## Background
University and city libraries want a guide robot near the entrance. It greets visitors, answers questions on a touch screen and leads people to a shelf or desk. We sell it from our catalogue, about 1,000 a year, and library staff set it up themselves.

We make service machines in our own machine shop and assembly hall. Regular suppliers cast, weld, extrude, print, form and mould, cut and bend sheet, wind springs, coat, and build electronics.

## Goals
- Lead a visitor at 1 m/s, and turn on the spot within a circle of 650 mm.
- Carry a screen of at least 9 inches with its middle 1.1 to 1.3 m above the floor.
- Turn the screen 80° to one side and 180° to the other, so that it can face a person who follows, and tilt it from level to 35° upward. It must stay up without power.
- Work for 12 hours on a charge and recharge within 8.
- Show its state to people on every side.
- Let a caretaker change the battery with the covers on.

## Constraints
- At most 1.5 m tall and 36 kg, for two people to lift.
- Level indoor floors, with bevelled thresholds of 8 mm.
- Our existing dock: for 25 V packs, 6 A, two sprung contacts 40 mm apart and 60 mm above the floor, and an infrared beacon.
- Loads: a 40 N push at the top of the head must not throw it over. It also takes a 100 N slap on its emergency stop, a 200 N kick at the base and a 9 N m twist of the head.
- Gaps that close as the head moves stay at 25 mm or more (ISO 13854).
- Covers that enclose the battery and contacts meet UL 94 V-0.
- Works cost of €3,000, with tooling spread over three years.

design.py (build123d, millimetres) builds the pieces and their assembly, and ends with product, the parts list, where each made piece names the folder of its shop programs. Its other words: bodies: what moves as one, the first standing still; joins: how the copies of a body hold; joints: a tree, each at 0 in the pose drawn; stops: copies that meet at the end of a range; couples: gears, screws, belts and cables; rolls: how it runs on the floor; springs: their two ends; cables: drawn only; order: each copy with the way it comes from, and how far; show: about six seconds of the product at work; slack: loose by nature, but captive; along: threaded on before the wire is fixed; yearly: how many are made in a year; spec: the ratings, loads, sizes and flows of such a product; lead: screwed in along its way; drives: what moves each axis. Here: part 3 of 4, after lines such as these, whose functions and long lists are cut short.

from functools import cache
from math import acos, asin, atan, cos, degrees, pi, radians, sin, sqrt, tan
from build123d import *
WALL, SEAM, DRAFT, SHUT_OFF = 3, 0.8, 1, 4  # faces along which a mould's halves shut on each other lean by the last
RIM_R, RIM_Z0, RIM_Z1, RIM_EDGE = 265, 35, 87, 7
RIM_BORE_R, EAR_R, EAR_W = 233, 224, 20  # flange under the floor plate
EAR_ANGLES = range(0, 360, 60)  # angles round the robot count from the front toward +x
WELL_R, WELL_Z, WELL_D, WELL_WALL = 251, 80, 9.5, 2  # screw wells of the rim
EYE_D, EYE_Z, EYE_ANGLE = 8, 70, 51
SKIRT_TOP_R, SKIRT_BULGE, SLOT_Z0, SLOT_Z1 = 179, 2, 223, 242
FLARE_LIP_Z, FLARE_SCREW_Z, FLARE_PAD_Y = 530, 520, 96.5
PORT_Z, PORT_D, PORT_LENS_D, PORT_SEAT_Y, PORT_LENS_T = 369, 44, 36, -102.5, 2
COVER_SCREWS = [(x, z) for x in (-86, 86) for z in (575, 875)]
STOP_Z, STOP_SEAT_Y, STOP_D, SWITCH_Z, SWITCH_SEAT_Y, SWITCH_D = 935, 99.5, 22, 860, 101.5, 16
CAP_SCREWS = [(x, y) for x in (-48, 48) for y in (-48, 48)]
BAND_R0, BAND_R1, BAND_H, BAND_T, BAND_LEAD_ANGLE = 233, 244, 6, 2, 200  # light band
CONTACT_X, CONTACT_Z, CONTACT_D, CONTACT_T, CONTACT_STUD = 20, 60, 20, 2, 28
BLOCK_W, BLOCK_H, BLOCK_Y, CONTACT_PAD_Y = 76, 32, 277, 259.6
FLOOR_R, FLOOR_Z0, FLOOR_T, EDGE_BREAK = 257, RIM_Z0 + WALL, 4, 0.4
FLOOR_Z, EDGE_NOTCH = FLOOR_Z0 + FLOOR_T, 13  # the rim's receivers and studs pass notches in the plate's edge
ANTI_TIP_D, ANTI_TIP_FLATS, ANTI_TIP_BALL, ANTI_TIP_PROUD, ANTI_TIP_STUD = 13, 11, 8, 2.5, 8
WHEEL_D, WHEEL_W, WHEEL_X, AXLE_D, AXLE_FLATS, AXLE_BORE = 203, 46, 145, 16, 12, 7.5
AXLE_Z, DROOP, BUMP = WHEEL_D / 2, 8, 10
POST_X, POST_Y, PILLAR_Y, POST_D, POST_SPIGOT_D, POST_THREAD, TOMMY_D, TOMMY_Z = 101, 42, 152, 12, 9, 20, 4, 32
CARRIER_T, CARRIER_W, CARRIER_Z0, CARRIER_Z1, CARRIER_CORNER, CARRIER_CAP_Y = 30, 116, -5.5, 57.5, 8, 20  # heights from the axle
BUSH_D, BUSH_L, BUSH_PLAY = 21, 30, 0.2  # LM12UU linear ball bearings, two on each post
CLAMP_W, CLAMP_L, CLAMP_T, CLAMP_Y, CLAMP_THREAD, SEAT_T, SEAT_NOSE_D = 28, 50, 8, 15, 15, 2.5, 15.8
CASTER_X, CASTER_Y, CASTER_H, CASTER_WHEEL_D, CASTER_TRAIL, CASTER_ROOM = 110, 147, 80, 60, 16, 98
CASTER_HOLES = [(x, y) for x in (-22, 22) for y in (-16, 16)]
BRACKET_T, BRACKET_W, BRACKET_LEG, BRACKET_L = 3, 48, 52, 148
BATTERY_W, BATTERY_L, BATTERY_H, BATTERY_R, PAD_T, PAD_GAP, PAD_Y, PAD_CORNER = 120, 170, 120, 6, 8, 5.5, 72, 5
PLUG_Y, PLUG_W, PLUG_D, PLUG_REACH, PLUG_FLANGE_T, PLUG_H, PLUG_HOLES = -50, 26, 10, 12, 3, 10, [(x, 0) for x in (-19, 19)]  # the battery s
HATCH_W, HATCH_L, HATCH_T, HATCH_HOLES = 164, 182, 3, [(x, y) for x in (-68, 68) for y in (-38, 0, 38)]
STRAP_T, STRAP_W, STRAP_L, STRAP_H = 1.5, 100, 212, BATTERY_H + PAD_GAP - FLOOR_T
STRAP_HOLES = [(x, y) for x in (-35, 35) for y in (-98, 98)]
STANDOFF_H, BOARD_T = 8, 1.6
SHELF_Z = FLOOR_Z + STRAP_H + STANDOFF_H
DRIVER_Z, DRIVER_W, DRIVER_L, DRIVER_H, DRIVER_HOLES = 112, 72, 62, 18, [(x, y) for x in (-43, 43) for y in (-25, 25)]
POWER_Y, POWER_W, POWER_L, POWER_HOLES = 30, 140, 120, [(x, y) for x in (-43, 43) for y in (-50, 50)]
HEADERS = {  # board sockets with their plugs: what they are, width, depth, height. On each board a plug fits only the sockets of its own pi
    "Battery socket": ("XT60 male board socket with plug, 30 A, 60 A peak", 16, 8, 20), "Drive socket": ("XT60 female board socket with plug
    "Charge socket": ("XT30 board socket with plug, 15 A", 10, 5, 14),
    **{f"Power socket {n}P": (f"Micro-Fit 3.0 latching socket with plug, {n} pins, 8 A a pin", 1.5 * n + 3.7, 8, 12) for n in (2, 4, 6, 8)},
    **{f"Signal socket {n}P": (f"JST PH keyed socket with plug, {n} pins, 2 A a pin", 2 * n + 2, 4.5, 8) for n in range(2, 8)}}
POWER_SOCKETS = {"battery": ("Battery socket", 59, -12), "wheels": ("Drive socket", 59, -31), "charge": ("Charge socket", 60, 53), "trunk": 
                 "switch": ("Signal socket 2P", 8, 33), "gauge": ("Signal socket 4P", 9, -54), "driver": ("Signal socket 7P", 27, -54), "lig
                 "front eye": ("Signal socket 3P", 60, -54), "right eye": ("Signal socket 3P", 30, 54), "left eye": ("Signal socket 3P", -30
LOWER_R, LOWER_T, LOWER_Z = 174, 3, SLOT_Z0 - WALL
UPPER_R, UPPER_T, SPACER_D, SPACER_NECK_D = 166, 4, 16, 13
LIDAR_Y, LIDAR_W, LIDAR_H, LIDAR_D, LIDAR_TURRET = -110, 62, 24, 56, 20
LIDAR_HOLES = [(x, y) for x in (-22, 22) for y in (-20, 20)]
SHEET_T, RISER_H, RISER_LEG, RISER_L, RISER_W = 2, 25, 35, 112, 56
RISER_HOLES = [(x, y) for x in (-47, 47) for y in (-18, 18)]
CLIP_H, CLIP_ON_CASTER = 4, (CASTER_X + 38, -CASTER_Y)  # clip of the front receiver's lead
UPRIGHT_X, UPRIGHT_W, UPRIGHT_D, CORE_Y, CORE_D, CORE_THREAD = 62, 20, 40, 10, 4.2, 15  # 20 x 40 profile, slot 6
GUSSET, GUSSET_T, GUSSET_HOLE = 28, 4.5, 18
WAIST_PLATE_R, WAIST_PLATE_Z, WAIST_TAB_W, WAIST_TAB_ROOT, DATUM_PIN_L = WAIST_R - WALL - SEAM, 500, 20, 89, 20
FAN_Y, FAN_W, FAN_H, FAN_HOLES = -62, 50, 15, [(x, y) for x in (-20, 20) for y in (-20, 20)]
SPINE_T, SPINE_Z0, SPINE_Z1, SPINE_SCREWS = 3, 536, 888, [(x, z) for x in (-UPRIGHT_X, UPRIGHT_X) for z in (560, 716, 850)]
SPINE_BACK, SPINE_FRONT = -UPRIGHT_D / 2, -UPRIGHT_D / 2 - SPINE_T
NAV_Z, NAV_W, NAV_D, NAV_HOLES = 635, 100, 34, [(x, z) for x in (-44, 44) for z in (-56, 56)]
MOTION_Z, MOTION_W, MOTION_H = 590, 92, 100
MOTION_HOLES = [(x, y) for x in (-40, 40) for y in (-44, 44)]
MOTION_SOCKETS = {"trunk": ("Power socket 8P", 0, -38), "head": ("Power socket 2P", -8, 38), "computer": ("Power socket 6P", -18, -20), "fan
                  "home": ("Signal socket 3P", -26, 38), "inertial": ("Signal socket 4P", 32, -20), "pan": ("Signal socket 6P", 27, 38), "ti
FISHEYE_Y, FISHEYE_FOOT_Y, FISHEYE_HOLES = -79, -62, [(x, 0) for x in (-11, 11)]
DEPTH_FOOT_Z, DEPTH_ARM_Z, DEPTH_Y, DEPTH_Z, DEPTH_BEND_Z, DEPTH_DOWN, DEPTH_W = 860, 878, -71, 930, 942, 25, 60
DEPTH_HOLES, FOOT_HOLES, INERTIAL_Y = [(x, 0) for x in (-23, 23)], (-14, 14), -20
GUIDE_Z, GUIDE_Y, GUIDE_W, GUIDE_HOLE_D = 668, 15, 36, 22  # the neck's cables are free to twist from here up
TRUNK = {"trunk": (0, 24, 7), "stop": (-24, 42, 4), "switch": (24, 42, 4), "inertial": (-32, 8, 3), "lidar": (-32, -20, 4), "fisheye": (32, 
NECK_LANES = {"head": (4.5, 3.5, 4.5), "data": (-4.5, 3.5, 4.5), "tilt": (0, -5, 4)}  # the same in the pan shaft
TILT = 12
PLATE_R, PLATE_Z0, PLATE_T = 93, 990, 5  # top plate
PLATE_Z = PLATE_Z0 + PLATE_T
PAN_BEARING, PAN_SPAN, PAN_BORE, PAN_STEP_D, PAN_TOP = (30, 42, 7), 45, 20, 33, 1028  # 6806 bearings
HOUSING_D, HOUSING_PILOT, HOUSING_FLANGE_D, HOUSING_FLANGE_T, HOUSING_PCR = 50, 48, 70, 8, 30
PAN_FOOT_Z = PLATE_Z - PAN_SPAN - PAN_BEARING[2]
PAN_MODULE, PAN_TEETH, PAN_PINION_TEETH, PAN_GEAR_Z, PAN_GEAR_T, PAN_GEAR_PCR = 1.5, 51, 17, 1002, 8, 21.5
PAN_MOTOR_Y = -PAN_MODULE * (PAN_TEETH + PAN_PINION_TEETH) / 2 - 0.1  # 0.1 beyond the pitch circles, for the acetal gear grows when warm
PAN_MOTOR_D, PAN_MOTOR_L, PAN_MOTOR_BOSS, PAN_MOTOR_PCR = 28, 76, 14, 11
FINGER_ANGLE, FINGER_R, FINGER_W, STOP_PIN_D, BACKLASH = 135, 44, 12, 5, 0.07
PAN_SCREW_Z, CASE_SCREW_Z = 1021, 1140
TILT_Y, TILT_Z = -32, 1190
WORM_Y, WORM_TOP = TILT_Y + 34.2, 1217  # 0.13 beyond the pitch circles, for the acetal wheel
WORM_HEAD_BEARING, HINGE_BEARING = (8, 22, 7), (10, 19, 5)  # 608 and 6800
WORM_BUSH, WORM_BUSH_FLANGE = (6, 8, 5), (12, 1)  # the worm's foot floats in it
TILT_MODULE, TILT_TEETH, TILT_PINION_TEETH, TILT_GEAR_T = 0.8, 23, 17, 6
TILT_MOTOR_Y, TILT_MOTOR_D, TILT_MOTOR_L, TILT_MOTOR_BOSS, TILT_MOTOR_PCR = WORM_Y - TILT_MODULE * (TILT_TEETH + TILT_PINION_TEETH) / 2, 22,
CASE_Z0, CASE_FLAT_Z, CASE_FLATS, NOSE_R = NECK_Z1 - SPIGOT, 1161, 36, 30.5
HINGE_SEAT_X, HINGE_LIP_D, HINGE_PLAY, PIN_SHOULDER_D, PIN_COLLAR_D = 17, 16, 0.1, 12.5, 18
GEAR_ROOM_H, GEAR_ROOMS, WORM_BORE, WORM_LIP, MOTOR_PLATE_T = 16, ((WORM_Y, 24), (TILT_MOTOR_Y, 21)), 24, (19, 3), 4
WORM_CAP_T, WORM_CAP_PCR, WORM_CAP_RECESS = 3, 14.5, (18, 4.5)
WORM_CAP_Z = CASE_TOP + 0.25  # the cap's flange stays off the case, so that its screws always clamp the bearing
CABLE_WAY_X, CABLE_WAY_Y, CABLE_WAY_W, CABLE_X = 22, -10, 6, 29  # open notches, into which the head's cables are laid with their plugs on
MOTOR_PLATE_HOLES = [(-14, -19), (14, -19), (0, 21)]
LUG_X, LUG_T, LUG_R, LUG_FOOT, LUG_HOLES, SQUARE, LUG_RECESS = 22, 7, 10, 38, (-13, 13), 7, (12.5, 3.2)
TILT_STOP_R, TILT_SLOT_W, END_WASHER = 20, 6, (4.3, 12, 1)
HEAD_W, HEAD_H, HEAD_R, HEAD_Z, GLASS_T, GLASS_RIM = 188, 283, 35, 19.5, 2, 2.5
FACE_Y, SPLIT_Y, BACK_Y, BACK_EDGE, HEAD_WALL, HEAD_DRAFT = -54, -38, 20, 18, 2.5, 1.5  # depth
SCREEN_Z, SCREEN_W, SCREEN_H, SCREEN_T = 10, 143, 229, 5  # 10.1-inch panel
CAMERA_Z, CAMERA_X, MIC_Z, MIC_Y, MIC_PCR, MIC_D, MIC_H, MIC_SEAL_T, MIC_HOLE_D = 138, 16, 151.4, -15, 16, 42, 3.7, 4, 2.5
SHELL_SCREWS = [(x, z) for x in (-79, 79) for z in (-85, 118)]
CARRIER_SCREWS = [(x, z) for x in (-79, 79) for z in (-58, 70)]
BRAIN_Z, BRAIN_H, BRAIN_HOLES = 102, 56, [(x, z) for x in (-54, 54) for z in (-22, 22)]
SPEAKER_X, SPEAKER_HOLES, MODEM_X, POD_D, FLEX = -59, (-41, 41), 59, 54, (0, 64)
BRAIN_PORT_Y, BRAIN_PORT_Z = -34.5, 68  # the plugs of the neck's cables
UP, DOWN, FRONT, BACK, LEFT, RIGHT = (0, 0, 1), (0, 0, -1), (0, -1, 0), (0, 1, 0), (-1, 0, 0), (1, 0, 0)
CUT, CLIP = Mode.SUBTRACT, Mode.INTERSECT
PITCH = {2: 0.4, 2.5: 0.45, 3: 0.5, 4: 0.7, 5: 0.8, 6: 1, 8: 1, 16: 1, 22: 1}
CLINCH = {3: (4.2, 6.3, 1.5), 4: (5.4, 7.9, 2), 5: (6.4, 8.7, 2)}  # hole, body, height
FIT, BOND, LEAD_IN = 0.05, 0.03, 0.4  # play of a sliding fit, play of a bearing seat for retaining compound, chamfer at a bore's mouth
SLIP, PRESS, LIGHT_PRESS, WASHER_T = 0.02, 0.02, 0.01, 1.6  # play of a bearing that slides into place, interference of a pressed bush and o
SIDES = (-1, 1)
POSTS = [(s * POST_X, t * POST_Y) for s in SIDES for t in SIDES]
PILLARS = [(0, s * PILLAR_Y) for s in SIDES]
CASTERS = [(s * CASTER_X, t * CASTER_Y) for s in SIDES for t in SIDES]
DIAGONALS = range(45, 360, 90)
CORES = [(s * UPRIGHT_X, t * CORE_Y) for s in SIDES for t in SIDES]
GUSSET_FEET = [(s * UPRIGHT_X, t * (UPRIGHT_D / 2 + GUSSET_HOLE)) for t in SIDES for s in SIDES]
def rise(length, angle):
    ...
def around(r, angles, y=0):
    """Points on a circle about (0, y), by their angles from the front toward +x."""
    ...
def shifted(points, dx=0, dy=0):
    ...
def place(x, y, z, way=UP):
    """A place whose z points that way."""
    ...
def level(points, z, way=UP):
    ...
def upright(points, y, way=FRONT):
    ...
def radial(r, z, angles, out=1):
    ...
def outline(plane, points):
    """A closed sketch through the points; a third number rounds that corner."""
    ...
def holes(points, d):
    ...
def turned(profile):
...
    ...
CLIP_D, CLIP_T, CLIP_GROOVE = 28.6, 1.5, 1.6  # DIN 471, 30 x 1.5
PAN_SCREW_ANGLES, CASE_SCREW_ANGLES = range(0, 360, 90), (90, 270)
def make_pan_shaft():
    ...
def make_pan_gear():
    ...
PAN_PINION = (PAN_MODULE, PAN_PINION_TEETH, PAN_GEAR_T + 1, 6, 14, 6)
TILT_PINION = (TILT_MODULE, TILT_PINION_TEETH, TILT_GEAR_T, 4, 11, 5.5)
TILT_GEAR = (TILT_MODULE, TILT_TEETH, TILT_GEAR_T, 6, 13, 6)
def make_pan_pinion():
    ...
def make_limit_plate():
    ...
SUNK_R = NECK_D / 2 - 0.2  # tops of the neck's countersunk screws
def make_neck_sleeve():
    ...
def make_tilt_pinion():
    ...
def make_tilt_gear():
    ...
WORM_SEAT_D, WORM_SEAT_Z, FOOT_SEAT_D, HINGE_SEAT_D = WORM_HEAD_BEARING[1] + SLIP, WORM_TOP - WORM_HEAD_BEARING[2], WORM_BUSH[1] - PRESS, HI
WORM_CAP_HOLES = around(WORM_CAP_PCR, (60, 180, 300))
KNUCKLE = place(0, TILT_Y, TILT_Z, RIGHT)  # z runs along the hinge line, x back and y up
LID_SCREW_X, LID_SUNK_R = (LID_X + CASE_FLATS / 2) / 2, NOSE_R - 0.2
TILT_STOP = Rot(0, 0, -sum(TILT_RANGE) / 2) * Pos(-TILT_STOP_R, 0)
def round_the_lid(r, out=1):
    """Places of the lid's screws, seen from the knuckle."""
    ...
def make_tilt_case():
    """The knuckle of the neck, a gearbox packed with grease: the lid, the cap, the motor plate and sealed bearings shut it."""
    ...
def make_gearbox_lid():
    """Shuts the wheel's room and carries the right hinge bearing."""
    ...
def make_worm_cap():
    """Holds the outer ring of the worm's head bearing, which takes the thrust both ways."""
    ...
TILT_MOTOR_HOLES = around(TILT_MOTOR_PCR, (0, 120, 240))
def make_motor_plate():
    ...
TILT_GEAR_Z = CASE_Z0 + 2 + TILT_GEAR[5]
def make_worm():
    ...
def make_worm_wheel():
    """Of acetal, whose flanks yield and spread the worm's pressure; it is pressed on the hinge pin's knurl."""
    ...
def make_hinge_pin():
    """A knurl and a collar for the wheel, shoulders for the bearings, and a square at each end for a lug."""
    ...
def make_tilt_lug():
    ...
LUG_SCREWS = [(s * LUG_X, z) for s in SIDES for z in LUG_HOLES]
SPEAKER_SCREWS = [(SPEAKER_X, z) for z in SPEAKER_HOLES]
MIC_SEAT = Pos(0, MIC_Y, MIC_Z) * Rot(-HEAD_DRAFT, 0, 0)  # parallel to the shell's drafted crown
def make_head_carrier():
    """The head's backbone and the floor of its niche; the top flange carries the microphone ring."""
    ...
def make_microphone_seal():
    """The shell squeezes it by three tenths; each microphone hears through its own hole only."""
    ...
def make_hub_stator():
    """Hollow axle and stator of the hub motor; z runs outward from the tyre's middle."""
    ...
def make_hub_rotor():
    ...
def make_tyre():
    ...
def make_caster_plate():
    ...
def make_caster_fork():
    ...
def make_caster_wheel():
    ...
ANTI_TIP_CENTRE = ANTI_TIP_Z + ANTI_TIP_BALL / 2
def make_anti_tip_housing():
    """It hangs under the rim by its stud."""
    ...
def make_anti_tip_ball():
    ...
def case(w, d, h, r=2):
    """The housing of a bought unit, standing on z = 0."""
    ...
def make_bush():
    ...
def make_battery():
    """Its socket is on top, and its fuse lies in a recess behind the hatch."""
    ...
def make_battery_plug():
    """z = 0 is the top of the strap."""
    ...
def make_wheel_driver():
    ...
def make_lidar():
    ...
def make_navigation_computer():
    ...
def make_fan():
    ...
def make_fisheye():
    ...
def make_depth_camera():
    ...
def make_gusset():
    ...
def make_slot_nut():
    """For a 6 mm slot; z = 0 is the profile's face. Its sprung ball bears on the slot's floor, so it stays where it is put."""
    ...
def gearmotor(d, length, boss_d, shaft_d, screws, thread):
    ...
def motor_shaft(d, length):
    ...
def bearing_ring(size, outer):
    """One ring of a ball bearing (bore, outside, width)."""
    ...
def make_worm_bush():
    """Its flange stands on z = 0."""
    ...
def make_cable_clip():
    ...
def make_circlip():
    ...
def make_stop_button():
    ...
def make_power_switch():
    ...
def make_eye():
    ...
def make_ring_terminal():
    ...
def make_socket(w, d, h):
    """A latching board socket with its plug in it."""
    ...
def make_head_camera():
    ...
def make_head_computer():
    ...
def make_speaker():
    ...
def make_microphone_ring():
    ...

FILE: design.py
# ================================================================ standard parts
def make_screw(kind, d, length):
    head_d, head_h = {"ISO7380": ({3: 5.7, 4: 7.6, 5: 9.5, 6: 10.5}.get(d), 0.55 * d), "ISO4762": ({2: 3.8, 3: 5.5, 5: 8.5, 6: 10}.get(d), d),
                      "ISO7045": (2 * d, 0.84 * d), "TAPPING": (1.9 * d, 0.83 * d)}.get(kind, (0, 0))
    tip = [(0, -length), (0.1 * d, -length), (d / 2, 0.8 * d - length)] if kind == "TAPPING" else [(0, -length), (0.38 * d, -length), (d / 2, 0.12 * d - length)]
    head = {"ISO10642": [(d / 2, -0.62 * d), (1.12 * d, 0), (0, 0)], "ISO4026": [(d / 2, 0), (0, 0)],
            "ISO4762": [(d / 2, 0), (head_d / 2, 0), (head_d / 2, head_h), (0, head_h)]}.get(kind, [(d / 2, 0), (head_d / 2, 0), (head_d / 2, 0.2 * head_h), (0.4 * head_d, 0.6 * head_h), (0.22 * head_d, head_h), (0, head_h)])
    with BuildPart() as part:
        revolve(outline(Plane.XZ, tip + head), Axis.Z)
        with BuildSketch(Plane.XY.offset(head_h)):
            RegularPolygon(0.28 * d, 6, major_radius=False)
        extrude(amount=-0.4 * d, mode=CUT)
    return part.part


def make_nut(d, flats, height):
    with BuildPart() as part:
        with BuildSketch():
            RegularPolygon(flats / 2, 6, major_radius=False)
            holes([(0, 0)], d)
        extrude(amount=height)
    return part.part


def make_clinch_nut(d):
    shank, body, height = (v / k for v, k in zip(CLINCH[d], (2, 2, 1)))
    return turned([(d / 2, -0.9), (shank, -0.9), (shank, 0), (body, 0), (body, height), (d / 2, height)])


def make_dowel(d, length):
    return turned([(0, 0), (d / 2 - 0.3, 0), (d / 2, 0.3), (d / 2, length - 0.3), (d / 2 - 0.3, length), (0, length)])


# ================================================================ where things stand
HERE = Location()
WHEELS = [place(s * WHEEL_X, 0, AXLE_Z, (s, 0, 0)) for s in SIDES]
CARRIERS = [Pos(s * POST_X, 0, AXLE_Z) for s in SIDES]
CLAMP_Z = AXLE_Z - AXLE_FLATS / 2 - CLAMP_T
CASTER_WHEELS = [place(x, y + CASTER_TRAIL, CASTER_WHEEL_D / 2, RIGHT) for x, y in CASTERS]
BATTERY_Z, STRAP_Z, BRACKET_TOP = FLOOR_Z0, FLOOR_Z + STRAP_H, CASTER_H + BRACKET_T
BUSH_Z, PLUG_Z, DRIVER = AXLE_Z + CARRIER_Z1 - BUSH_SEAT_L, STRAP_Z + STRAP_T, place(0, STRAP_FRONT - STANDOFF_H, DRIVER_Z, FRONT)
POST_WASHERS = level(POSTS + PILLARS, FLOOR_Z0, DOWN) + level(PILLARS, LOWER_Z)
POWER, MOTION = Pos(0, POWER_Y, SHELF_Z), Pos(0, SPINE_FRONT + STANDOFF_H, MOTION_Z) * Rot(0, 0, 180) * Rot(90, 0, 0)
RISER_Z, NAV_Y = LOWER_Z - LOWER_T, SPINE_BACK - STANDOFF_H
GUSSETS = [Pos(x, t * UPRIGHT_D / 2, SLOT_Z1) * Rot(0, 0, 90 - 90 * t) for t in SIDES for x in (-UPRIGHT_X, UPRIGHT_X)] + [place(s * UPRIGHT_X, SPINE_BACK, WAIST_PLATE_Z, DOWN) for s in SIDES]
FAN_Z, FISHEYE = WAIST_PLATE_Z + SHEET_T, place(0, FISHEYE_Y, PORT_Z, FRONT)
PAN_MOTOR, TILT_MOTOR = Pos(0, PAN_MOTOR_Y, PLATE_Z0), Pos(0, TILT_MOTOR_Y, CASE_Z0 - MOTOR_PLATE_T)
PAN_PINION_AT, TILT_PINION_AT, TILT_GEAR_AT = Pos(0, PAN_MOTOR_Y, PAN_GEAR_Z - 0.5), Pos(0, TILT_MOTOR_Y, TILT_GEAR_Z), Pos(0, WORM_Y, TILT_GEAR_Z)
PAN_BEARINGS = level([(0, 0)], PLATE_Z - PAN_BEARING[2]) + level([(0, 0)], PAN_FOOT_Z)
WORM_HEAD = Pos(0, WORM_Y, WORM_SEAT_Z)
HINGE_BEARINGS = [KNUCKLE * place(0, 0, s * HINGE_SEAT_X, (0, 0, -s)) for s in SIDES]
HEAD = Pos(0, TILT_Y, TILT_Z) * Rot(-TILT, 0, 0)
HINGE = HEAD * place(0, 0, 0, RIGHT)
LUGS = [HINGE * place(0, 0, s * LUG_X, (0, 0, s)) for s in SIDES]
END_WASHERS = [*(lug * Pos(0, 0, LUG_T / 2 - LUG_RECESS[1]) for lug in LUGS), Pos(0, WORM_Y, WORM_TOP)]
STOPS = [*level(STOP_PINS, PLATE_Z0), KNUCKLE * TILT_STOP * Pos(0, 0, 1.5 - LUG_X - LUG_T / 2)]
CARRIER_Y, BRAIN_Y = SPLIT_Y - SHEET_T, SPLIT_Y - SHEET_T + STANDOFF_H
BUTTONS = [place(0, y, z, BACK) for z, y, _, _ in BUTTON_SEATS]
EYES, RANGE_SENSOR = radial(rim_r(EYE_Z), EYE_Z, EYE_ANGLES), place(0, BLOCK_Y + 0.65, CONTACT_Z, BACK)
THIN_NUT_H, TERMINAL_T = 3.2, 0.8
TERMINAL_Y = CONTACT_PAD_Y - THIN_NUT_H  # each terminal lies between two nuts, so no plastic carries its contact force

TERMINALS = upright(CONTACTS, TERMINAL_Y)


def on(frame, places):
    return [frame * p for p in places]


def set_screw(gear_at, gear):
    """Its tip bears on the shaft's flat."""
    return gear_at * place(gear[3] / 2 - 0.5 + 4, 0, -gear[5] / 2, RIGHT)


SCREWS = {  # standard, diameter, length, places; every machine screw and set screw has a locking patch on its thread
    "Caster screw": ("ISO7380", 5, 10, [p for x, y in CASTERS for p in level(shifted(CASTER_HOLES, x, y), CASTER_H - 3, DOWN)]),
    "Bracket screw": ("ISO7380", 4, 8, level(BRACKET_SCREWS, FLOOR_Z + BRACKET_T)),
    "Post screw": ("ISO7380", 6, 16, [p * Pos(0, 0, WASHER_T) for p in POST_WASHERS]),
    "Carrier screw": ("ISO7380", 4, 10, [p for carrier in CARRIERS for p in on(carrier, level(CARRIER_CAP_HOLES, CARRIER_Z1 + SHEET_T))]),
    "Axle screw": ("ISO4762", 6, 20, level([(s * POST_X, t * CLAMP_Y) for s in SIDES for t in SIDES], CLAMP_Z, DOWN)),
    "Hatch screw": ("ISO7380", 4, 8, level(HATCH_HOLES, FLOOR_Z0 - HATCH_T, DOWN)),
    "Strap screw": ("ISO7380", 4, 6, level(STRAP_HOLES, FLOOR_Z + STRAP_T)),
    "Driver screw": ("ISO7380", 3, 8, on(DRIVER, level(DRIVER_HOLES, 2))),
    "Plug screw": ("ISO7380", 3, 8, level(PLUG_FEET, PLUG_Z + PLUG_FLANGE_T)),
    "Power board screw": ("ISO7380", 3, 8, level(POWER_FEET, SHELF_Z + BOARD_T)),
    "Lidar screw": ("ISO7380", 3, 8, level(shifted(LIDAR_HOLES, dy=LIDAR_Y), RISER_Z - RISER_H - SHEET_T, DOWN)),
    "Riser screw": ("ISO7380", 4, 8, level(shifted(RISER_HOLES, dy=LIDAR_Y), RISER_Z - SHEET_T, DOWN)),
    "Deck screw": ("ISO4762", 6, 40, level(POSTS, SLOT_Z1)),
    "Upright foot screw": ("ISO7380", 5, 16, level(CORES, SLOT_Z1 - UPPER_T, DOWN)),
    "Gusset foot screw": ("ISO7380", 5, 12, [g * place(0, GUSSET_HOLE, GUSSET_T) for g in GUSSETS]),
    "Gusset screw": ("ISO7380", 5, 10, [g * place(0, GUSSET_T, GUSSET_HOLE, BACK) for g in GUSSETS]),
    "Fan screw": ("ISO4762", 3, 20, level(shifted(FAN_HOLES, dy=FAN_Y), FAN_Z + FAN_H)),
    "Spine screw": ("ISO7380", 5, 8, upright(SPINE_SCREWS, SPINE_FRONT)),
    "Computer screw": ("ISO7380", 3, 8, upright(SPINE_STANDOFFS[0], NAV_Y - 2)),
    "Motion board screw": ("ISO7380", 3, 8, on(MOTION, level(MOTION_HOLES, BOARD_T))),
    "Fisheye screw": ("ISO7045", 2.5, 6, on(FISHEYE, level(FISHEYE_HOLES, -SHEET_T, DOWN))),
    "Fisheye bracket screw": ("ISO7380", 4, 10, level(FISHEYE_FEET, SLOT_Z1 + SHEET_T)),
    "Depth camera screw": ("ISO7045", 2.5, 6, [p for seat in DEPTH_SEATS for p in on(seat, level(DEPTH_HOLES, -SHEET_T, DOWN))]),
    "Camera bracket screw": ("ISO7380", 4, 8, upright(DEPTH_FEET, SPINE_FRONT - SHEET_T)),
    "Housing screw": ("ISO7380", 4, 12, level(around(HOUSING_PCR, DIAGONALS), PLATE_Z)),
    "Pan motor screw": ("ISO7380", 3, 10, on(PAN_MOTOR, level(PAN_MOTOR_HOLES, PLATE_T))),
    "Pan gear screw": ("ISO7380", 4, 16, level(around(PAN_GEAR_PCR, DIAGONALS), PAN_GEAR_Z - SHEET_T, DOWN)),
    "Set screw": ("ISO4026", 3, 4, [set_screw(PAN_PINION_AT, PAN_PINION), set_screw(TILT_PINION_AT, TILT_PINION), set_screw(TILT_GEAR_AT, TILT_GEAR)]),
    "Top plate screw": ("ISO4762", 5, 16, level(CORES, PLATE_Z)),
    "Sleeve screw": ("ISO10642", 3, 10, radial(SUNK_R, PAN_SCREW_Z, PAN_SCREW_ANGLES)),
    "Cap screw": ("TAPPING", 3.9, 19, level(CAP_SCREWS, PLATE_Z0, DOWN)),
    "Tilt motor screw": ("ISO4762", 2, 8, on(TILT_MOTOR, level(TILT_MOTOR_HOLES, MOTOR_PLATE_T))),
    "Motor plate screw": ("ISO4762", 3, 10, level(MOTOR_PLATE_HOLES, CASE_Z0 - MOTOR_PLATE_T, DOWN)),
    "Lid screw": ("ISO10642", 3, 8, on(KNUCKLE, round_the_lid(LID_SUNK_R))),
    "Worm cap screw": ("ISO7380", 3, 8, level(shifted(WORM_CAP_HOLES, dy=WORM_Y), WORM_CAP_Z + WORM_CAP_T)),
    "End screw": ("ISO7380", 4, 10, [p * Pos(0, 0, END_WASHER[2]) for p in END_WASHERS]),
    "Case screw": ("ISO10642", 3, 10, radial(SUNK_R, CASE_SCREW_Z, CASE_SCREW_ANGLES)),
    "Lug screw": ("ISO4762", 3, 10, on(HEAD, upright(LUG_SCREWS, CARRIER_Y))),
    "Head computer screw": ("ISO7380", 3, 8, on(HEAD, upright(shifted(BRAIN_HOLES, dy=BRAIN_Z), BRAIN_Y + BOARD_T, BACK))),
    "Speaker screw": ("ISO7380", 3, 6, on(HEAD, upright(SPEAKER_SCREWS, SPLIT_Y + 2, BACK))),
    "Bezel screw": ("TAPPING", 2.9, 9.5, on(HEAD, upright(CARRIER_SCREWS, SPLIT_Y, BACK))),
    "Shell screw": ("TAPPING", 2.9, 13, on(HEAD, upright(SHELL_SCREWS, SPLIT_Y + 2, BACK))),
    "Flare screw": ("ISO10642", 4, 10, radial(LINING_R - 0.2, FLARE_SCREW_Z, range(0, 360, 90))),
    "Cover screw": ("TAPPING", 3.9, 19, upright(COVER_SCREWS, SPINE_BACK + 2.5, BACK)),
    "Rim screw": ("ISO7380", 4, 10, level(around(EAR_R, EAR_ANGLES), RIM_Z0 - 2, DOWN)),
    "Skirt screw": ("TAPPING", 3.9, 19, level(RIM_WELLS, WELL_Z - WALL, DOWN)),
}
PRESSED = {  # standard, thread, the sheet that takes them, places
    "Caster nut": ("CLINCH", 5, "Caster bracket", [p for x, y in CASTERS for p in level(shifted(CASTER_HOLES, x, y), BRACKET_TOP)]),
    "Strap standoff": ("STANDOFF", 3, "Battery strap", level(POWER_FEET, STRAP_Z) + upright(DRIVER_FEET, STRAP_FRONT)),
    "Plug nut": ("CLINCH", 3, "Battery strap", level(PLUG_FEET, STRAP_Z, DOWN)),
    "Riser nut": ("CLINCH", 4, "Lower deck", level(shifted(RISER_HOLES, dy=LIDAR_Y), LOWER_Z)),
    "Deck nut": ("CLINCH", 5, "Upper deck", level(GUSSET_FEET, SLOT_Z1 - UPPER_T, DOWN)),
    "Fisheye nut": ("CLINCH", 4, "Upper deck", level(FISHEYE_FEET, SLOT_Z1 - UPPER_T, DOWN)),
    "Waist nut": ("CLINCH", 5, "Waist plate", level(GUSSET_FEET[:2], FAN_Z)),
    "Fan nut": ("CLINCH", 3, "Waist plate", level(shifted(FAN_HOLES, dy=FAN_Y), WAIST_PLATE_Z, DOWN)),
    "Flare nut": ("CLINCH", 4, "Waist plate", radial(FLARE_PAD_Y - SHEET_T, FLARE_SCREW_Z, range(0, 360, 90), -1)),
    "Spine standoff": ("STANDOFF", 3, "Spine plate", upright(SPINE_STANDOFFS[0], SPINE_BACK) + upright(SPINE_STANDOFFS[1], SPINE_FRONT, BACK)),
    "Spine nut": ("CLINCH", 4, "Spine plate", upright(DEPTH_FEET, SPINE_BACK, BACK)),
    "Head standoff": ("STANDOFF", 3, "Head carrier", on(HEAD, upright(shifted(BRAIN_HOLES, dy=BRAIN_Z), CARRIER_Y, BACK))),
    "Speaker nut": ("CLINCH", 3, "Head carrier", on(HEAD, upright(SPEAKER_SCREWS, CARRIER_Y))),
}
BOARDS = {"Power board": (POWER, POWER_SOCKETS), "Motion board": (MOTION, MOTION_SOCKETS)}
SLOT_NUTS = [g * place(0, 0, GUSSET_HOLE, BACK) for g in GUSSETS] + upright(SPINE_SCREWS, SPINE_BACK)


def copies(piece, places):
    return [p * piece for p in places]


def screws(name):
    return copies(make_screw(*SCREWS[name][:3]), SCREWS[name][3])


def pressed(name):
    kind, d, _, places = PRESSED[name]
    return copies(make_clinch_nut(d) if kind == "CLINCH" else ring(d, CLINCH[d][0], 0, STANDOFF_H), places)


def socket_seats(kind):
    """Board and place of each socket of one kind."""
    return [(name, frame * Pos(x, y, BOARD_T)) for name, (frame, table) in BOARDS.items() for other, x, y in table.values() if other == kind]


def sockets(kind):
    return copies(make_socket(*HEADERS[kind][1:]), [seat for _, seat in socket_seats(kind)])


def turns(angles, z=0):
    return [Pos(0, 0, z) * Rot(0, 0, a) for a in angles]


if __name__ == "__main__":
    assembly = Compound(children=[
        Pos(0, 0, FLOOR_Z0) * make_floor_plate(),  # Floor plate-1
        *copies(make_caster_bracket(), level(CASTERS, FLOOR_Z)),  # Caster bracket
        *copies(make_caster_plate(), level(CASTERS, 0)),  # Caster plate
        *copies(make_caster_fork(), level(CASTERS, 0)),  # Caster fork
        *copies(make_caster_wheel(), CASTER_WHEELS),  # Caster wheel
        *copies(make_post(), level(POSTS + PILLARS, FLOOR_Z)),  # Post
        *copies(ring(6.4, 12, 0, WASHER_T), POST_WASHERS),  # Post washer
        *copies(make_spring_seat(), level(POSTS, FLOOR_Z + SEAT_L, DOWN)),  # Droop stop
        *copies(make_wheel_carrier(), CARRIERS),  # Wheel carrier
        *copies(make_bush(), level(POSTS, BUSH_Z)),  # Lower ball bush
        *copies(make_bush(), level(POSTS, BUSH_Z + BUSH_L)),  # Upper ball bush
        *copies(make_carrier_cap(), [p * Pos(0, 0, CARRIER_Z1) for p in CARRIERS]),  # Carrier cap
        *copies(make_axle_clamp(), level([(s * POST_X, 0) for s in SIDES], CLAMP_Z)),  # Axle clamp
        *copies(make_hub_stator(), WHEELS),  # Hub stator
        *copies(make_hub_rotor(), WHEELS),  # Hub rotor
        *copies(make_tyre(), WHEELS),  # Tyre
        *copies(make_spring(), level(POSTS, SPRING_Z)),  # Suspension spring
        *copies(make_spring_seat(), level(POSTS, RISER_Z - SEAT_L)),  # Spring seat
        *copies(make_battery_pad(), level([(0, s * PAD_Y) for s in SIDES], STRAP_Z - PAD_T)),  # Battery pad
        Pos(0, 0, FLOOR_Z0 - HATCH_T) * make_battery_hatch(),  # Battery hatch-1
        Pos(*CLIP_ON_CASTER, BRACKET_TOP) * Rot(0, 0, 90) * make_cable_clip(),  # Cable clip-1
        Pos(0, 0, BATTERY_Z) * make_battery(),  # Battery-1
        Pos(0, 0, FLOOR_Z) * make_battery_strap(),  # Battery strap-1
        Pos(0, PLUG_Y, PLUG_Z) * make_battery_plug(),  # Battery plug-1
        DRIVER * make_wheel_driver(),  # Wheel driver-1
        POWER * make_power_board(),  # Power board-1
        *sockets("Battery socket"),  # Battery socket
        *sockets("Drive socket"),  # Drive socket
        *sockets("Charge socket"),  # Charge socket
        *sockets("Power socket 2P"),  # Power socket 2P
        *sockets("Power socket 4P"),  # Power socket 4P
        *sockets("Power socket 6P"),  # Power socket 6P
        *sockets("Power socket 8P"),  # Power socket 8P
        *sockets("Signal socket 2P"),  # Signal socket 2P
        *sockets("Signal socket 3P"),  # Signal socket 3P
        *sockets("Signal socket 4P"),  # Signal socket 4P
        *sockets("Signal socket 5P"),  # Signal socket 5P
        *sockets("Signal socket 6P"),  # Signal socket 6P
        *sockets("Signal socket 7P"),  # Signal socket 7P
        Pos(0, 0, RISER_Z) * make_lower_deck(),  # Lower deck-1
        Pos(0, LIDAR_Y, RISER_Z) * make_lidar_riser(),  # Lidar riser-1
        Pos(0, LIDAR_Y, RISER_Z - RISER_H) * make_lidar(),  # Lidar-1
        Pos(0, 0, LOWER_Z) * make_slot_liner(),  # Slot liner-1
        *copies(make_deck_spacer(), level(POSTS, LOWER_Z)),  # Deck spacer
        Pos(0, 0, SLOT_Z1 - UPPER_T) * make_upper_deck(),  # Upper deck-1
        Pos(0, INERTIAL_Y, SLOT_Z1) * case(36, 28, 10),  # Inertial unit-1
        *copies(make_upright(), level([(s * UPRIGHT_X, 0) for s in SIDES], SLOT_Z1)),  # Upright
        *copies(make_dowel(STOP_PIN_D, DATUM_PIN_L), upright([(s * UPRIGHT_X, DATUM_Z) for s in SIDES], DATUM_Y, BACK)),  # Datum pin
        *copies(make_gusset(), GUSSETS),  # Gusset
        *copies(make_slot_nut(), SLOT_NUTS),  # Slot nut
        Pos(0, 0, SLOT_Z1) * make_fisheye_bracket(),  # Fisheye bracket-1
        FISHEYE * make_fisheye(),  # Fisheye camera-1
        Pos(0, 0, WAIST_PLATE_Z) * make_waist_plate(),  # Waist plate-1
        Pos(0, FAN_Y, FAN_Z) * make_fan(),  # Fan-1
        Pos(0, 0, FAN_Z) * make_trunk_grommet(),  # Trunk grommet-1
        Pos(0, GUIDE_Y, GUIDE_Z) * make_neck_grommet(),  # Neck grommet-1
        place(0, SPINE_BACK, 0, FRONT) * make_spine_plate(),  # Spine plate-1
        place(0, NAV_Y, NAV_Z, FRONT) * make_navigation_computer(),  # Navigation computer-1
        MOTION * make_motion_board(),  # Motion board-1
        HERE * make_camera_bracket(),  # Camera bracket-1
        *copies(make_depth_camera(), DEPTH_SEATS),  # Depth camera
        Pos(0, 0, PLATE_Z0) * make_top_plate(),  # Top plate-1
        *copies(make_dowel(STOP_PIN_D, 14), STOPS),  # Stop pin
        Pos(*HOME[0], PAN_GEAR_Z - SHEET_T - 1) * ring(0, 8, -30, 0),  # Home switch-1
        Pos(*HOME[0], PLATE_Z0 - 4) * Rot(0, 0, 45) * make_nut(8, 13, 4),  # Home switch nut-1
        Pos(0, 0, PLATE_Z0) * make_pan_housing(),  # Pan housing-1
        *copies(bearing_ring(PAN_BEARING, True), PAN_BEARINGS),  # Pan bearing outer
        *copies(bearing_ring(PAN_BEARING, False), PAN_BEARINGS),  # Pan bearing inner
        HERE * make_pan_shaft(),  # Pan shaft-1
        Pos(0, 0, PAN_FOOT_Z - CLIP_GROOVE + FIT) * make_circlip(),  # Circlip-1
        Pos(0, 0, PAN_GEAR_Z) * make_pan_gear(),  # Pan gear-1
        Pos(0, 0, PAN_GEAR_Z - SHEET_T) * make_limit_plate(),  # Limit plate-1
        PAN_MOTOR * gearmotor(PAN_MOTOR_D, PAN_MOTOR_L, PAN_MOTOR_BOSS, PAN_PINION[3], PAN_MOTOR_HOLES, 3),  # Pan motor-1
        PAN_MOTOR * motor_shaft(PAN_PINION[3], 20),  # Pan motor shaft-1
        PAN_PINION_AT * make_pan_pinion(),  # Pan pinion-1
        HERE * make_neck_sleeve(),  # Neck sleeve-1
        HERE * make_tilt_case(),  # Tilt case-1
        Pos(0, 0, CASE_Z0 - MOTOR_PLATE_T) * make_motor_plate(),  # Motor plate-1
        TILT_MOTOR * gearmotor(TILT_MOTOR_D, TILT_MOTOR_L, TILT_MOTOR_BOSS - FIT, TILT_PINION[3], TILT_MOTOR_HOLES, 2),  # Tilt motor-1
        TILT_MOTOR * motor_shaft(TILT_PINION[3], 18),  # Tilt motor shaft-1
        TILT_PINION_AT * make_tilt_pinion(),  # Tilt pinion-1
        TILT_GEAR_AT * make_tilt_gear(),  # Tilt gear-1
        Pos(0, WORM_Y, TILT_Z) * make_worm(),  # Worm-1
        WORM_HEAD * bearing_ring(WORM_HEAD_BEARING, True),  # Worm head bearing outer-1
        WORM_HEAD * bearing_ring(WORM_HEAD_BEARING, False),  # Worm head bearing inner-1
        Pos(0, WORM_Y, CASE_Z0) * make_worm_bush(),  # Worm bush-1
        Pos(0, WORM_Y, WORM_CAP_Z) * make_worm_cap(),  # Worm cap-1
        KNUCKLE * make_gearbox_lid(),  # Gearbox lid-1
        *copies(bearing_ring(HINGE_BEARING, True), HINGE_BEARINGS),  # Hinge bearing outer
        *copies(bearing_ring(HINGE_BEARING, False), HINGE_BEARINGS),  # Hinge bearing inner
        HINGE * make_hinge_pin(),  # Hinge pin-1
        KNUCKLE * make_worm_wheel(),  # Worm wheel-1
        *copies(make_tilt_lug(), LUGS),  # Tilt lug
        *copies(ring(*END_WASHER[:2], 0, END_WASHER[2]), END_WASHERS),  # End washer
        HEAD * make_head_carrier(),  # Head carrier-1
        HEAD * place(0, BRAIN_Y, BRAIN_Z, BACK) * make_head_computer(),  # Head computer-1
        HEAD * place(SPEAKER_X, SPLIT_Y, 0, BACK) * make_speaker(),  # Speaker-1
        HEAD * place(MODEM_X, SPLIT_Y, 0, BACK) * case(20, 50, POD_D),  # Modem-1
        HEAD * MIC_SEAT * make_microphone_ring(),  # Microphone ring-1
        HEAD * MIC_SEAT * Pos(0, 0, MIC_H) * make_microphone_seal(),  # Microphone seal-1
        HEAD * place(-CAMERA_X, CARRIER_Y, CAMERA_Z, FRONT) * make_head_camera(),  # Face camera-1
        HEAD * place(CAMERA_X, CARRIER_Y, CAMERA_Z, FRONT) * make_head_camera(),  # Wide camera-1
        HEAD * make_head_bezel(),  # Head bezel-1
        HEAD * make_face_glass(),  # Face glass-1
        HEAD * place(0, FACE_Y + GLASS_T, SCREEN_Z, BACK) * case(SCREEN_W, SCREEN_H, SCREEN_T, 1),  # Display-1
        HEAD * make_head_shell(),  # Head shell-1
        HERE * make_shoulder_cap(),  # Shoulder cap-1
        HERE * make_front_cover(),  # Front cover-1
        HERE * make_chest_window(),  # Chest window-1
        HERE * make_emblem(),  # Emblem-1
        HERE * make_rear_cover(),  # Rear cover-1
        BUTTONS[0] * make_stop_button(),  # Stop button-1
        BUTTONS[0] * Pos(0, 0, -6.5) * make_nut(STOP_D, 27, 4),  # Stop button nut-1
        BUTTONS[1] * make_power_switch(),  # Power switch-1
        BUTTONS[1] * Pos(0, 0, -5.5) * make_nut(SWITCH_D, 19, 3),  # Power switch nut-1
        HERE * make_front_flare(),  # Front flare-1
        HERE * make_port_bezel(),  # Port bezel-1
        place(0, PORT_SEAT_Y - 2, PORT_Z, FRONT) * make_port_lens(),  # Port lens-1
        *copies(make_side_flare(), turns((-90, 90))),  # Side flare
        Rot(0, 0, 180) * make_rear_flare(),  # Rear flare-1
        HERE * make_skirt_panel(),  # Skirt panel-1
        HERE * make_left_skirt(),  # Left skirt-1
        HERE * make_right_skirt(),  # Right skirt-1
        HERE * make_rim(),  # Rim-1
        *copies(make_anti_tip_housing(), level(ANTI_TIPS, 0)),  # Anti-tip housing
        *copies(make_anti_tip_ball(), level(ANTI_TIPS, ANTI_TIP_CENTRE)),  # Anti-tip ball
        *copies(make_eye(), EYES),  # Infrared receiver
        RANGE_SENSOR * make_eye(),  # Range sensor-1
        HERE * make_contact_block(),  # Contact block-1
        *copies(make_contact(), upright(CONTACTS, BLOCK_Y, BACK)),  # Charging contact
        *copies(make_nut(6, 10, THIN_NUT_H), upright(CONTACTS, CONTACT_PAD_Y)),  # Block nut
        *copies(make_ring_terminal(), TERMINALS),  # Ring terminal
        *copies(make_nut(6, 10, 5.2), [p * Pos(0, 0, TERMINAL_T) for p in TERMINALS]),  # Contact nut
        HERE * ring(2 * BAND_R0 + 6, 2 * BAND_R1 - 6, RIM_Z0 - 1.5, RIM_Z0),  # Light band-1
        *copies(make_diffuser(), turns(range(30, 360, 120), RIM_Z0)),  # Diffuser
        *screws("Caster screw"),  # Caster screw
        *screws("Bracket screw"),  # Bracket screw
        *screws("Post screw"),  # Post screw
        *screws("Carrier screw"),  # Carrier screw
        *screws("Axle screw"),  # Axle screw
        *screws("Hatch screw"),  # Hatch screw
        *screws("Strap screw"),  # Strap screw
        *screws("Driver screw"),  # Driver screw
        *screws("Plug screw"),  # Plug screw
        *screws("Power board screw"),  # Power board screw
        *screws("Lidar screw"),  # Lidar screw
        *screws("Riser screw"),  # Riser screw
        *screws("Deck screw"),  # Deck screw
        *screws("Upright foot screw"),  # Upright foot screw
        *screws("Gusset foot screw"),  # Gusset foot screw
        *screws("Gusset screw"),  # Gusset screw
        *screws("Fan screw"),  # Fan screw
        *screws("Spine screw"),  # Spine screw
        *screws("Computer screw"),  # Computer screw
        *screws("Motion board screw"),  # Motion board screw
        *screws("Fisheye screw"),  # Fisheye screw
        *screws("Fisheye bracket screw"),  # Fisheye bracket screw
        *screws("Depth camera screw"),  # Depth camera screw
        *screws("Camera bracket screw"),  # Camera bracket screw
        *screws("Housing screw"),  # Housing screw
        *screws("Pan motor screw"),  # Pan motor screw
        *screws("Pan gear screw"),  # Pan gear screw
        *screws("Set screw"),  # Set screw
        *screws("Top plate screw"),  # Top plate screw
        *screws("Sleeve screw"),  # Sleeve screw
        *screws("Cap screw"),  # Cap screw
        *screws("Tilt motor screw"),  # Tilt motor screw
        *screws("Motor plate screw"),  # Motor plate screw
        *screws("Lid screw"),  # Lid screw
        *screws("Worm cap screw"),  # Worm cap screw
        *screws("End screw"),  # End screw
        *screws("Case screw"),  # Case screw
        *screws("Lug screw"),  # Lug screw
        *screws("Head computer screw"),  # Head computer screw
        *screws("Speaker screw"),  # Speaker screw
        *screws("Bezel screw"),  # Bezel screw
        *screws("Shell screw"),  # Shell screw
        *screws("Flare screw"),  # Flare screw
        *screws("Cover screw"),  # Cover screw
        *screws("Rim screw"),  # Rim screw
        *screws("Skirt screw"),  # Skirt screw
        *pressed("Caster nut"),  # Caster nut
        *pressed("Strap standoff"),  # Strap standoff
        *pressed("Plug nut"),  # Plug nut
        *pressed("Riser nut"),  # Riser nut
        *pressed("Deck nut"),  # Deck nut
        *pressed("Fisheye nut"),  # Fisheye nut
        *pressed("Waist nut"),  # Waist nut
        *pressed("Fan nut"),  # Fan nut
        *pressed("Flare nut"),  # Flare nut
        *pressed("Spine standoff"),  # Spine standoff

        *pressed("Spine nut"),  # Spine nut
        *pressed("Head standoff"),  # Head standoff
        *pressed("Speaker nut"),  # Speaker nut
    ])


# ================================================================ wiring
def lead(d, finish, *points, body="frame"):
    """A cable through the points, with round bends; a name among them says on which body the next ones lie."""
    corners = []
    for p in points:
        if isinstance(p, str):
            body = p
        else:
            corners.append((body, (HEAD * Pos(p)).position if body == "head" else Vector(p)))
    runs = [b[1] - a[1] for a, b in zip(corners, corners[1:])]
    ways = [run.normalized() for run in runs]
    through = [(*corners[0], ways[0])]
    for (name, corner), a, b in zip(corners[1:], ways, ways[1:]):
        back = max(rise(3.3 * d, a.get_angle(b) / 2), 0.8 * d)
        through += [(name, corner - a * back, a), (name, corner + b * back, b)]
    through.append((*corners[-1], ways[-1]))
    return {"d": d, "finish": finish, "through": [[name, [round(v, 2) for v in at], [round(v, 4) for v in way]] for name, at, way in through]}


def ribbon(d, *points, body="frame", colours=("black", "red"), apart=1.15):
    """Single leads side by side, so many diameters apart."""
    return [lead(d, f"{colour} rubber", *[(x + (k - (len(colours) - 1) / 2) * apart * d, y, z) for x, y, z in points], body=body) for k, colour in enumerate(colours)]


def through_waist(name, *heights):
    return [(*TRUNK[name][:2], z) for z in heights]


def from_power(name, z):
    """From a socket of the power board straight up to z."""
    kind, x, y = POWER_SOCKETS[name]
    return (x, y + POWER_Y, SHELF_Z + BOARD_T + HEADERS[kind][3]), (x, y + POWER_Y, z)


def from_motion(name, y, *heights):
    """From a socket of the motion board back to y, then up or down to the heights."""
    kind, x, up = MOTION_SOCKETS[name]
    return (-x, SPINE_FRONT + STANDOFF_H + BOARD_T + HEADERS[kind][3], MOTION_Z + up), *((-x, y, z) for z in (MOTION_Z + up, *heights))


def into(sensor):
    """The last stretch of a lead, into the tail of a sensor in the rim."""
    return [(sensor * Pos(0, 0, z)).position for z in (-25, -14)]


def wheel_lead(s, side):
    return lead(6, "black rubber", f"{side} carrier", (s * 86, 0, AXLE_Z), (s * 65, 0, AXLE_Z), "frame", (s * 65, DRIVER_LEADS_Y, DRIVER_Z), (s * DRIVER_W / 2, DRIVER_LEADS_Y, DRIVER_Z))


def through_shaft(name):
    """From the neck's grommet up the pan shaft. The cable is rated for 360 degrees of twist a metre, and lies straight at the middle of the pan's range."""
    x, y, _ = NECK_LANES[name]
    return (x, y + GUIDE_Y, GUIDE_Z - 9), (x, y + GUIDE_Y, GUIDE_Z + 25), (x, y, 900), "neck", (x, y, PAN_TOP)


def up_the_neck(name, s):
    """Past the tilt motor, and through the hinge line, where tilting bends the cable but doesn't pull it, to its socket on the head computer."""
    return [*through_shaft(name), (s * 19, -3, 1070), *[(s * CABLE_WAY_X, CABLE_WAY_Y, z) for z in (1108, CASE_FLAT_Z + 4)], (s * CABLE_X, TILT_Y + 7, TILT_Z - 12), (s * CABLE_X, TILT_Y, TILT_Z),
            "head", *[(s * CABLE_X, BRAIN_PORT_Y, z) for z in (40, BRAIN_PORT_Z)]]


def soldered(board):
    return [f"{kind}-{k}" for kind in HEADERS for k, (name, _) in enumerate(socket_seats(kind), 1) if name == board]


def named(name, count, first=1):
    return [f"{name}-{k}" for k in range(first, first + count)]


def every(*names):
    return [copy for name in names for copy in named(name, len({**SCREWS, **PRESSED}[name][3]))]


def put(names, way, travel):
    return {"put": [names] if isinstance(names, str) else names, "from": [round(v, 4) for v in way], "travel": travel}


def first(*names):
    return {"put": list(names)}


def fit(name, *numbers):
    """Steps that put screws or press nuts in, one for each direction."""
    *_, length, places = SCREWS.get(name) or PRESSED[name]
    ways = {}
    for k, p in enumerate(places, 1):
        if k in numbers or not numbers:
            way = p.z_axis.direction * (-1 if "standoff" in name else 1)
            ways.setdefault(tuple(round(v, 4) for v in way), []).append(f"{name}-{k}")
    return [put(names, way, length + 2 if name in SCREWS else 10) for way, names in ways.items()]


def group(name, steps, way=None, travel=0):
    return [{"group": name, "steps": steps}, *([put("@" + name, way, travel)] if way else [])]


def tapped(d, points, z0, z1, male=False):
    return [{"male": male, "d": d, "pitch": PITCH[d], "from": [x, y, z0], "to": [x, y, z1]} for x, y in points]


def made(name, material, finish, **more):
    return {name: {"folder": name.lower().replace(" ", "_"), "material": material, "finish": finish, **more}}


def bought(name, what, grams, finish="black plastic", **more):
    return {name: {"bought": what, "grams": grams, "finish": finish, **more}}


def bearing(name, what, grams):
    return {**bought(name + " outer", what, round(0.7 * grams, 1), "steel"), **bought(name + " inner", what, round(0.3 * grams, 1), "steel")}


def rings(name, k=1):
    return [f"{name} outer-{k}", f"{name} inner-{k}"]


SUIT, DARK, SILVER, BLACK = "#a3191e paint", "#343437 plastic", "#bdbab6 paint", "#111113 plastic"
HUB, CASTER = "8-inch servo hub motor 24 V 200 W, 5 N m rated, 15 N m peak, with encoder", "swivel castor 60 mm, polyurethane, 40 kg"
PAN_DRIVE, TILT_DRIVE = "planetary gear motor 28 mm 12 V 6 W, 51:1, 45 rpm, 0.4 N m, with encoder", "planetary gear motor 22 mm 12 V 7 W, 19:1, 300 rpm, 0.15 N m, with encoder"
BALL_BUSH = f"linear ball bearing LM12UU {POST_D} x {BUSH_D} x {BUSH_L}"
BALL_UNIT = f"ball transfer unit, {ANTI_TIP_BALL} mm ball, M4 stud, 20 kg"
HANDS = ((1, -1, "left"), (2, 1, "right"))
HEAD_FRONT, HEAD_BACK, HEAD_UP = ((HEAD * place(0, 0, 0, way)).z_axis.direction for way in (FRONT, BACK, UP))
PAN_RATIO, TILT_RATIO = PAN_TEETH / PAN_PINION_TEETH, TILT_TEETH / TILT_PINION_TEETH
NAV_TOP, NAV_FOOT, BRAIN_TOP, BRAIN_FOOT = NAV_Z + NAV_W / 2, NAV_Z - NAV_W / 2, BRAIN_Z + BRAIN_H / 2, BRAIN_Z - BRAIN_H / 2
UNDER_SPINE, DOWN_CAMERA = SPINE_Z0 - 7, (DEPTH_SEATS[1] * Pos(-DEPTH_W / 2, 0, 6)).position
DRIVER_LEADS_Y, DRIVER_TOP, PLUG_TOP = DRIVER.position.Y - DRIVER_H / 2, DRIVER_Z + DRIVER_L / 2, PLUG_Z + PLUG_H

product = {
    "name": "Library guide robot",
    "yearly": 1000,
    "pieces": {
        **made("Floor plate", "mild steel S235", "zinc steel"), **made("Caster bracket", "mild steel S235", "zinc steel"),
        **made("Post", "hardened shaft steel", "steel"), **made("Wheel carrier", "aluminium 6061-T6", "aluminium"), **made("Carrier cap", "aluminium 5052-H32", "aluminium"),
        **made("Axle clamp", "mild steel S235", "zinc steel"), **made("Suspension spring", "spring steel", "steel"),
        **made("Spring seat", "acetal (POM)", "white plastic"), **made("Droop stop", "acetal (POM)", "white plastic", folder="spring_seat"),
        **made("Battery pad", "foam", "black foam"),
        **made("Battery hatch", "mild steel S235", "zinc steel"), **made("Microphone seal", "foam", "black foam"),
        **made("Trunk grommet", "rubber EPDM", "black rubber"), **made("Neck grommet", "rubber EPDM", "black rubber"),
        **made("Battery strap", "steel DC01", "zinc steel"), **made("Power board", "FR4", "green"), **made("Motion board", "FR4", "green"),
        **made("Lower deck", "aluminium 5052-H32", "aluminium"), **made("Lidar riser", "aluminium 5052-H32", "aluminium"),
        **made("Slot liner", "ABS V0", BLACK), **made("Deck spacer", "aluminium 6061-T6", "black anodised aluminium"),
        **made("Upper deck", "aluminium 5052-H32", "black anodised aluminium"), **made("Upright", "aluminium 6063-T6", "aluminium"),
        **made("Fisheye bracket", "aluminium 5052-H32", "aluminium"), **made("Waist plate", "aluminium 5052-H32", "aluminium"),
        **made("Spine plate", "aluminium 5052-H32", "aluminium"), **made("Camera bracket", "aluminium 5052-H32", "black anodised aluminium"),
        **made("Top plate", "aluminium 6061-T6", "aluminium"), **made("Pan housing", "aluminium 6061-T6", "aluminium"),
        **made("Pan shaft", "aluminium 6061-T6", "aluminium"), **made("Pan gear", "acetal (POM)", "white plastic"),
        **made("Limit plate", "steel DC01", "zinc steel"), **made("Pan pinion", "brass C360", "brass"),
        **made("Neck sleeve", "aluminium 6063-T6", "#3c3c3f paint"), **made("Tilt case", "aluminium 6061-T6", "black anodised aluminium"),
        **made("Motor plate", "aluminium 6061-T6", "aluminium"), **made("Tilt pinion", "brass C360", "brass"), **made("Tilt gear", "brass C360", "brass"),
        **made("Worm", "steel C45", "steel"), **made("Worm wheel", "acetal (POM)", "white plastic"), **made("Hinge pin", "stainless steel 303", "steel"),
        **made("Gearbox lid", "aluminium 6061-T6", "black anodised aluminium"), **made("Worm cap", "aluminium 6061-T6", "black anodised aluminium"),
        **made("Tilt lug", "aluminium 6061-T6", "black anodised aluminium"), **made("Head carrier", "aluminium 5052-H32", "black anodised aluminium"),
        **made("Head bezel", "PC-ABS", BLACK), **made("Head shell", "PC-ABS", "#29292b plastic"),
        **made("Shoulder cap", "ABS", SUIT), **made("Front cover", "ABS", SUIT), **made("Rear cover", "ABS", SUIT),
        **made("Chest window", "acrylic", "#0b0b0d plastic"), **made("Emblem", "PC", "#23388c plastic"),
        **made("Front flare", "ABS", SILVER), **made("Side flare", "ABS", DARK), **made("Rear flare", "ABS", SILVER),
        **made("Port bezel", "PC", "#c9c7c4 plastic"), **made("Port lens", "acrylic", "#1c0d0d plastic"),
        **made("Skirt panel", "ABS V0", SILVER), **made("Left skirt", "ABS V0", DARK), **made("Right skirt", "ABS V0", DARK), **made("Rim", "ABS V0", "#202022 plastic"),
        **made("Contact block", "ABS V0", BLACK), **made("Charging contact", "brass C360", "nickel", threads=tapped(6, [(0, 0)], -CONTACT_STUD, -4, True)), **made("Diffuser", "PC", "#a9bcff plastic"),
        **bought("Hub stator", HUB, 1500, "steel"), **bought("Hub rotor", HUB, 1150, "black paint"), **bought("Tyre", HUB, 600, "black rubber", material="rubber"),
        **bought("Caster plate", CASTER, 120, "zinc steel"), **bought("Caster fork", CASTER, 110, "zinc steel"), **bought("Caster wheel", CASTER, 70, "black plastic"),
        **bought("Anti-tip housing", BALL_UNIT, 21, "zinc steel", threads=tapped(4, [(0, 0)], RIM_Z0, RIM_Z0 + ANTI_TIP_STUD, True)), **bought("Anti-tip ball", BALL_UNIT, 2, "steel"),
        **bought("Lower ball bush", BALL_BUSH, 32, "steel"), **bought("Upper ball bush", BALL_BUSH, 32, "steel"), "Post washer": {"bought": "ISO7089 M6"},
        **bought("Battery", "slide-in lithium-ion battery pack 7S 25 V 30 Ah with protection board, SMBus gauge, thermistor and 40 A blade fuse", 4500, "#1f5fbf plastic"),
        **bought("Battery plug", "floating blind-mate battery plug, two poles 40 A and four signal pins", 18),
        **bought("Wheel driver", "two-channel hub motor servo driver 24 V, 15 A rated and 30 A peak a motor, with CAN, logic feed, quick-stop input and dynamic braking", 260, "black anodised aluminium"),
        **{kind: {"bought": what, "grams": round(w * d * h / 400, 1), "finish": "white plastic" if "Signal" in kind else "black plastic"} for kind, (what, w, d, h) in HEADERS.items()},
        **bought("Lidar", "scanning lidar 5 V 2 W, 12 m", 190, threads=tapped(3, LIDAR_HOLES, 0, 8)),
        **bought("Inertial unit", "nine-axis inertial sensor 5 V", 15),
        **bought("Gusset", "die-cast corner bracket 28 x 28 for 20 mm profile", 14, "aluminium"),
        **bought("Slot nut", "sliding nut M5 with spring ball, for 6 mm slot", 3, "zinc steel", threads=tapped(5, [(0, 0)], -0.5, -5.6)),
        **bought("Fisheye camera", "fisheye camera module USB 5 V", 25, threads=tapped(2.5, FISHEYE_HOLES, 0, 6)),
        **bought("Depth camera", "depth camera module USB 5 V 2 W", 30, threads=tapped(2.5, DEPTH_HOLES, 0, 6)),
        **bought("Fan", "fan 50 x 15, 12 V 1 W", 28), **bought("Navigation computer", "navigation computer 12 V 15 W with heat sink", 420, "black anodised aluminium"),
        "Stop pin": {"bought": f"ISO2338 {STOP_PIN_D}x14"}, "Datum pin": {"bought": f"ISO2338 {STOP_PIN_D}x{DATUM_PIN_L}"},
        **bought("Home switch", "inductive proximity switch M8 x 1, 2 mm, 12 V, NPN open collector", 12, "nickel", threads=tapped(8, [(0, 0)], 0, -30, True)),
        "Home switch nut": {"bought": "ISO4035 M8x1"}, "Block nut": {"bought": "ISO4035 M6"}, "Contact nut": {"bought": "ISO4032 M6"},
        **bearing("Pan bearing", "ball bearing 6806-2RS 30 x 42 x 7", 25), **bearing("Hinge bearing", "ball bearing 6800-2RS 10 x 19 x 5", 5.5),
        **bearing("Worm head bearing", "ball bearing 608-2RS 8 x 22 x 7", 12), **bought("Worm bush", "flanged sintered bronze bush {} x {} x {}".format(*WORM_BUSH), 1, "bronze"),
        **bought("Circlip", "circlip DIN 471 30 x 1.5", 3, "blackened steel"), **bought("End washer", "large washer ISO 7093, {} x {} x {}".format(*END_WASHER), 0.8, "zinc steel"),
        **bought("Cable clip", "self-adhesive nylon clip for a 3 mm cable", 0.5, "white plastic"),
        **bought("Pan motor", PAN_DRIVE, 165, "steel", threads=tapped(3, PAN_MOTOR_HOLES, 0, -6)), **bought("Pan motor shaft", PAN_DRIVE, 10, "steel"),
        **bought("Tilt motor", TILT_DRIVE, 100, "steel", threads=tapped(2, TILT_MOTOR_HOLES, 0, -6)), **bought("Tilt motor shaft", TILT_DRIVE, 4, "steel"),
        **bought("Head computer", "four-core tablet computer board 12 V 8 W with audio codec and heat sink", 110, "green"),
        **bought("Speaker", "boxed speaker 4 ohm 5 W", 110), **bought("Modem", "4G modem with SIM holder, USB 5 V", 35),
        **bought("Microphone ring", "six-microphone ring, 3.3 V", 8, "green"),
        **bought("Face camera", "12-megapixel camera module", 3), **bought("Wide camera", "wide-angle colour camera module", 3),
        **bought("Face glass", "strengthened touch glass 183 x 278 x 2, black border", 250, "#08080a paint", material="glass"),
        **bought("Display", "10.1-inch display panel 1200 x 1920, 3 W", 190),
        **bought("Stop button", "emergency stop button 22 mm, two closed contacts 24 V 3 A, twist to reset", 40, "red plastic", threads=tapped(STOP_D, [(0, 0)], 0, -12, True)),
        **bought("Stop button nut", "panel nut M22 x 1", 3, threads=tapped(STOP_D, [(0, 0)], 0, 4)),
        **bought("Power switch", "latching push switch 16 mm, 36 V 5 A", 14, "steel", threads=tapped(SWITCH_D, [(0, 0)], 0, -12, True)),
        **bought("Power switch nut", "panel nut M16 x 1", 3, "nickel", threads=tapped(SWITCH_D, [(0, 0)], 0, 3)),
        **bought("Infrared receiver", "infrared docking receiver 5 V", 3), **bought("Range sensor", "time-of-flight range sensor 3.3 V, 2 m, 60 degrees wide", 3),
        **bought("Ring terminal", "crimp ring terminal M6, 1.5 mm2", 1.5, "tin"),
        **bought("Light band", "addressable RGB LED strip, side-bending, 12 V 5 W, one data line for 3.3 V logic", 35, "white plastic"),
        **{name: {"bought": f"{kind} {'' if kind == 'TAPPING' else 'M'}{d}x{length}"} for name, (kind, d, length, _) in SCREWS.items()},
        **{name: {"bought": f"{kind} M{d}" + (f"x{STANDOFF_H}" if kind == "STANDOFF" else "")} for name, (kind, d, _, _) in PRESSED.items()},
    },
    "bodies": {
        "frame": ["Floor plate-1"],
        **{f"{side} carrier": [f"Wheel carrier-{k}", f"Carrier cap-{k}", f"Axle clamp-{k}", f"Hub stator-{k}",
                               *(c for n in ("Lower ball bush", "Upper ball bush", "Carrier screw", "Axle screw") for c in named(n, 2, 2 * k - 1))] for k, _, side in HANDS},
        **{f"{side} wheel": [f"Hub rotor-{k}", f"Tyre-{k}"] for k, _, side in HANDS},
        **{f"caster {part} {k}": [f"Caster {part}-{k}"] for k in range(1, 5) for part in ("fork", "wheel")},
        **{f"anti-tip ball {k}": [f"Anti-tip ball-{k}"] for k in range(1, len(ANTI_TIPS) + 1)},
        "pan rotor": ["Pan motor shaft-1", "Pan pinion-1", "Set screw-1"],
        "neck": ["Pan shaft-1", *named("Pan bearing inner", 2), "Circlip-1", "Pan gear-1", "Limit plate-1", "Neck sleeve-1", "Tilt case-1", "Motor plate-1", "Tilt motor-1", "Gearbox lid-1", "Worm cap-1", "Stop pin-3",
                 "Worm head bearing outer-1", "Worm bush-1", *named("Hinge bearing outer", 2), *every("Pan gear screw", "Sleeve screw", "Tilt motor screw", "Motor plate screw", "Lid screw", "Worm cap screw", "Case screw")],
        "tilt rotor": ["Tilt motor shaft-1", "Tilt pinion-1", "Set screw-2"],
        "worm": ["Worm-1", "Tilt gear-1", "End washer-3", "End screw-3", "Set screw-3", "Worm head bearing inner-1"],
        "head": ["Hinge pin-1", "Worm wheel-1", *named("Hinge bearing inner", 2), *named("Tilt lug", 2), *named("End washer", 2), *named("End screw", 2), "Head carrier-1", "Head computer-1",
                 "Speaker-1", "Modem-1", "Microphone ring-1", "Microphone seal-1", "Face camera-1", "Wide camera-1", "Head bezel-1", "Face glass-1", "Display-1", "Head shell-1",
                 *every("Lug screw", "Head computer screw", "Speaker screw", "Bezel screw", "Shell screw", "Head standoff", "Speaker nut")],
    },
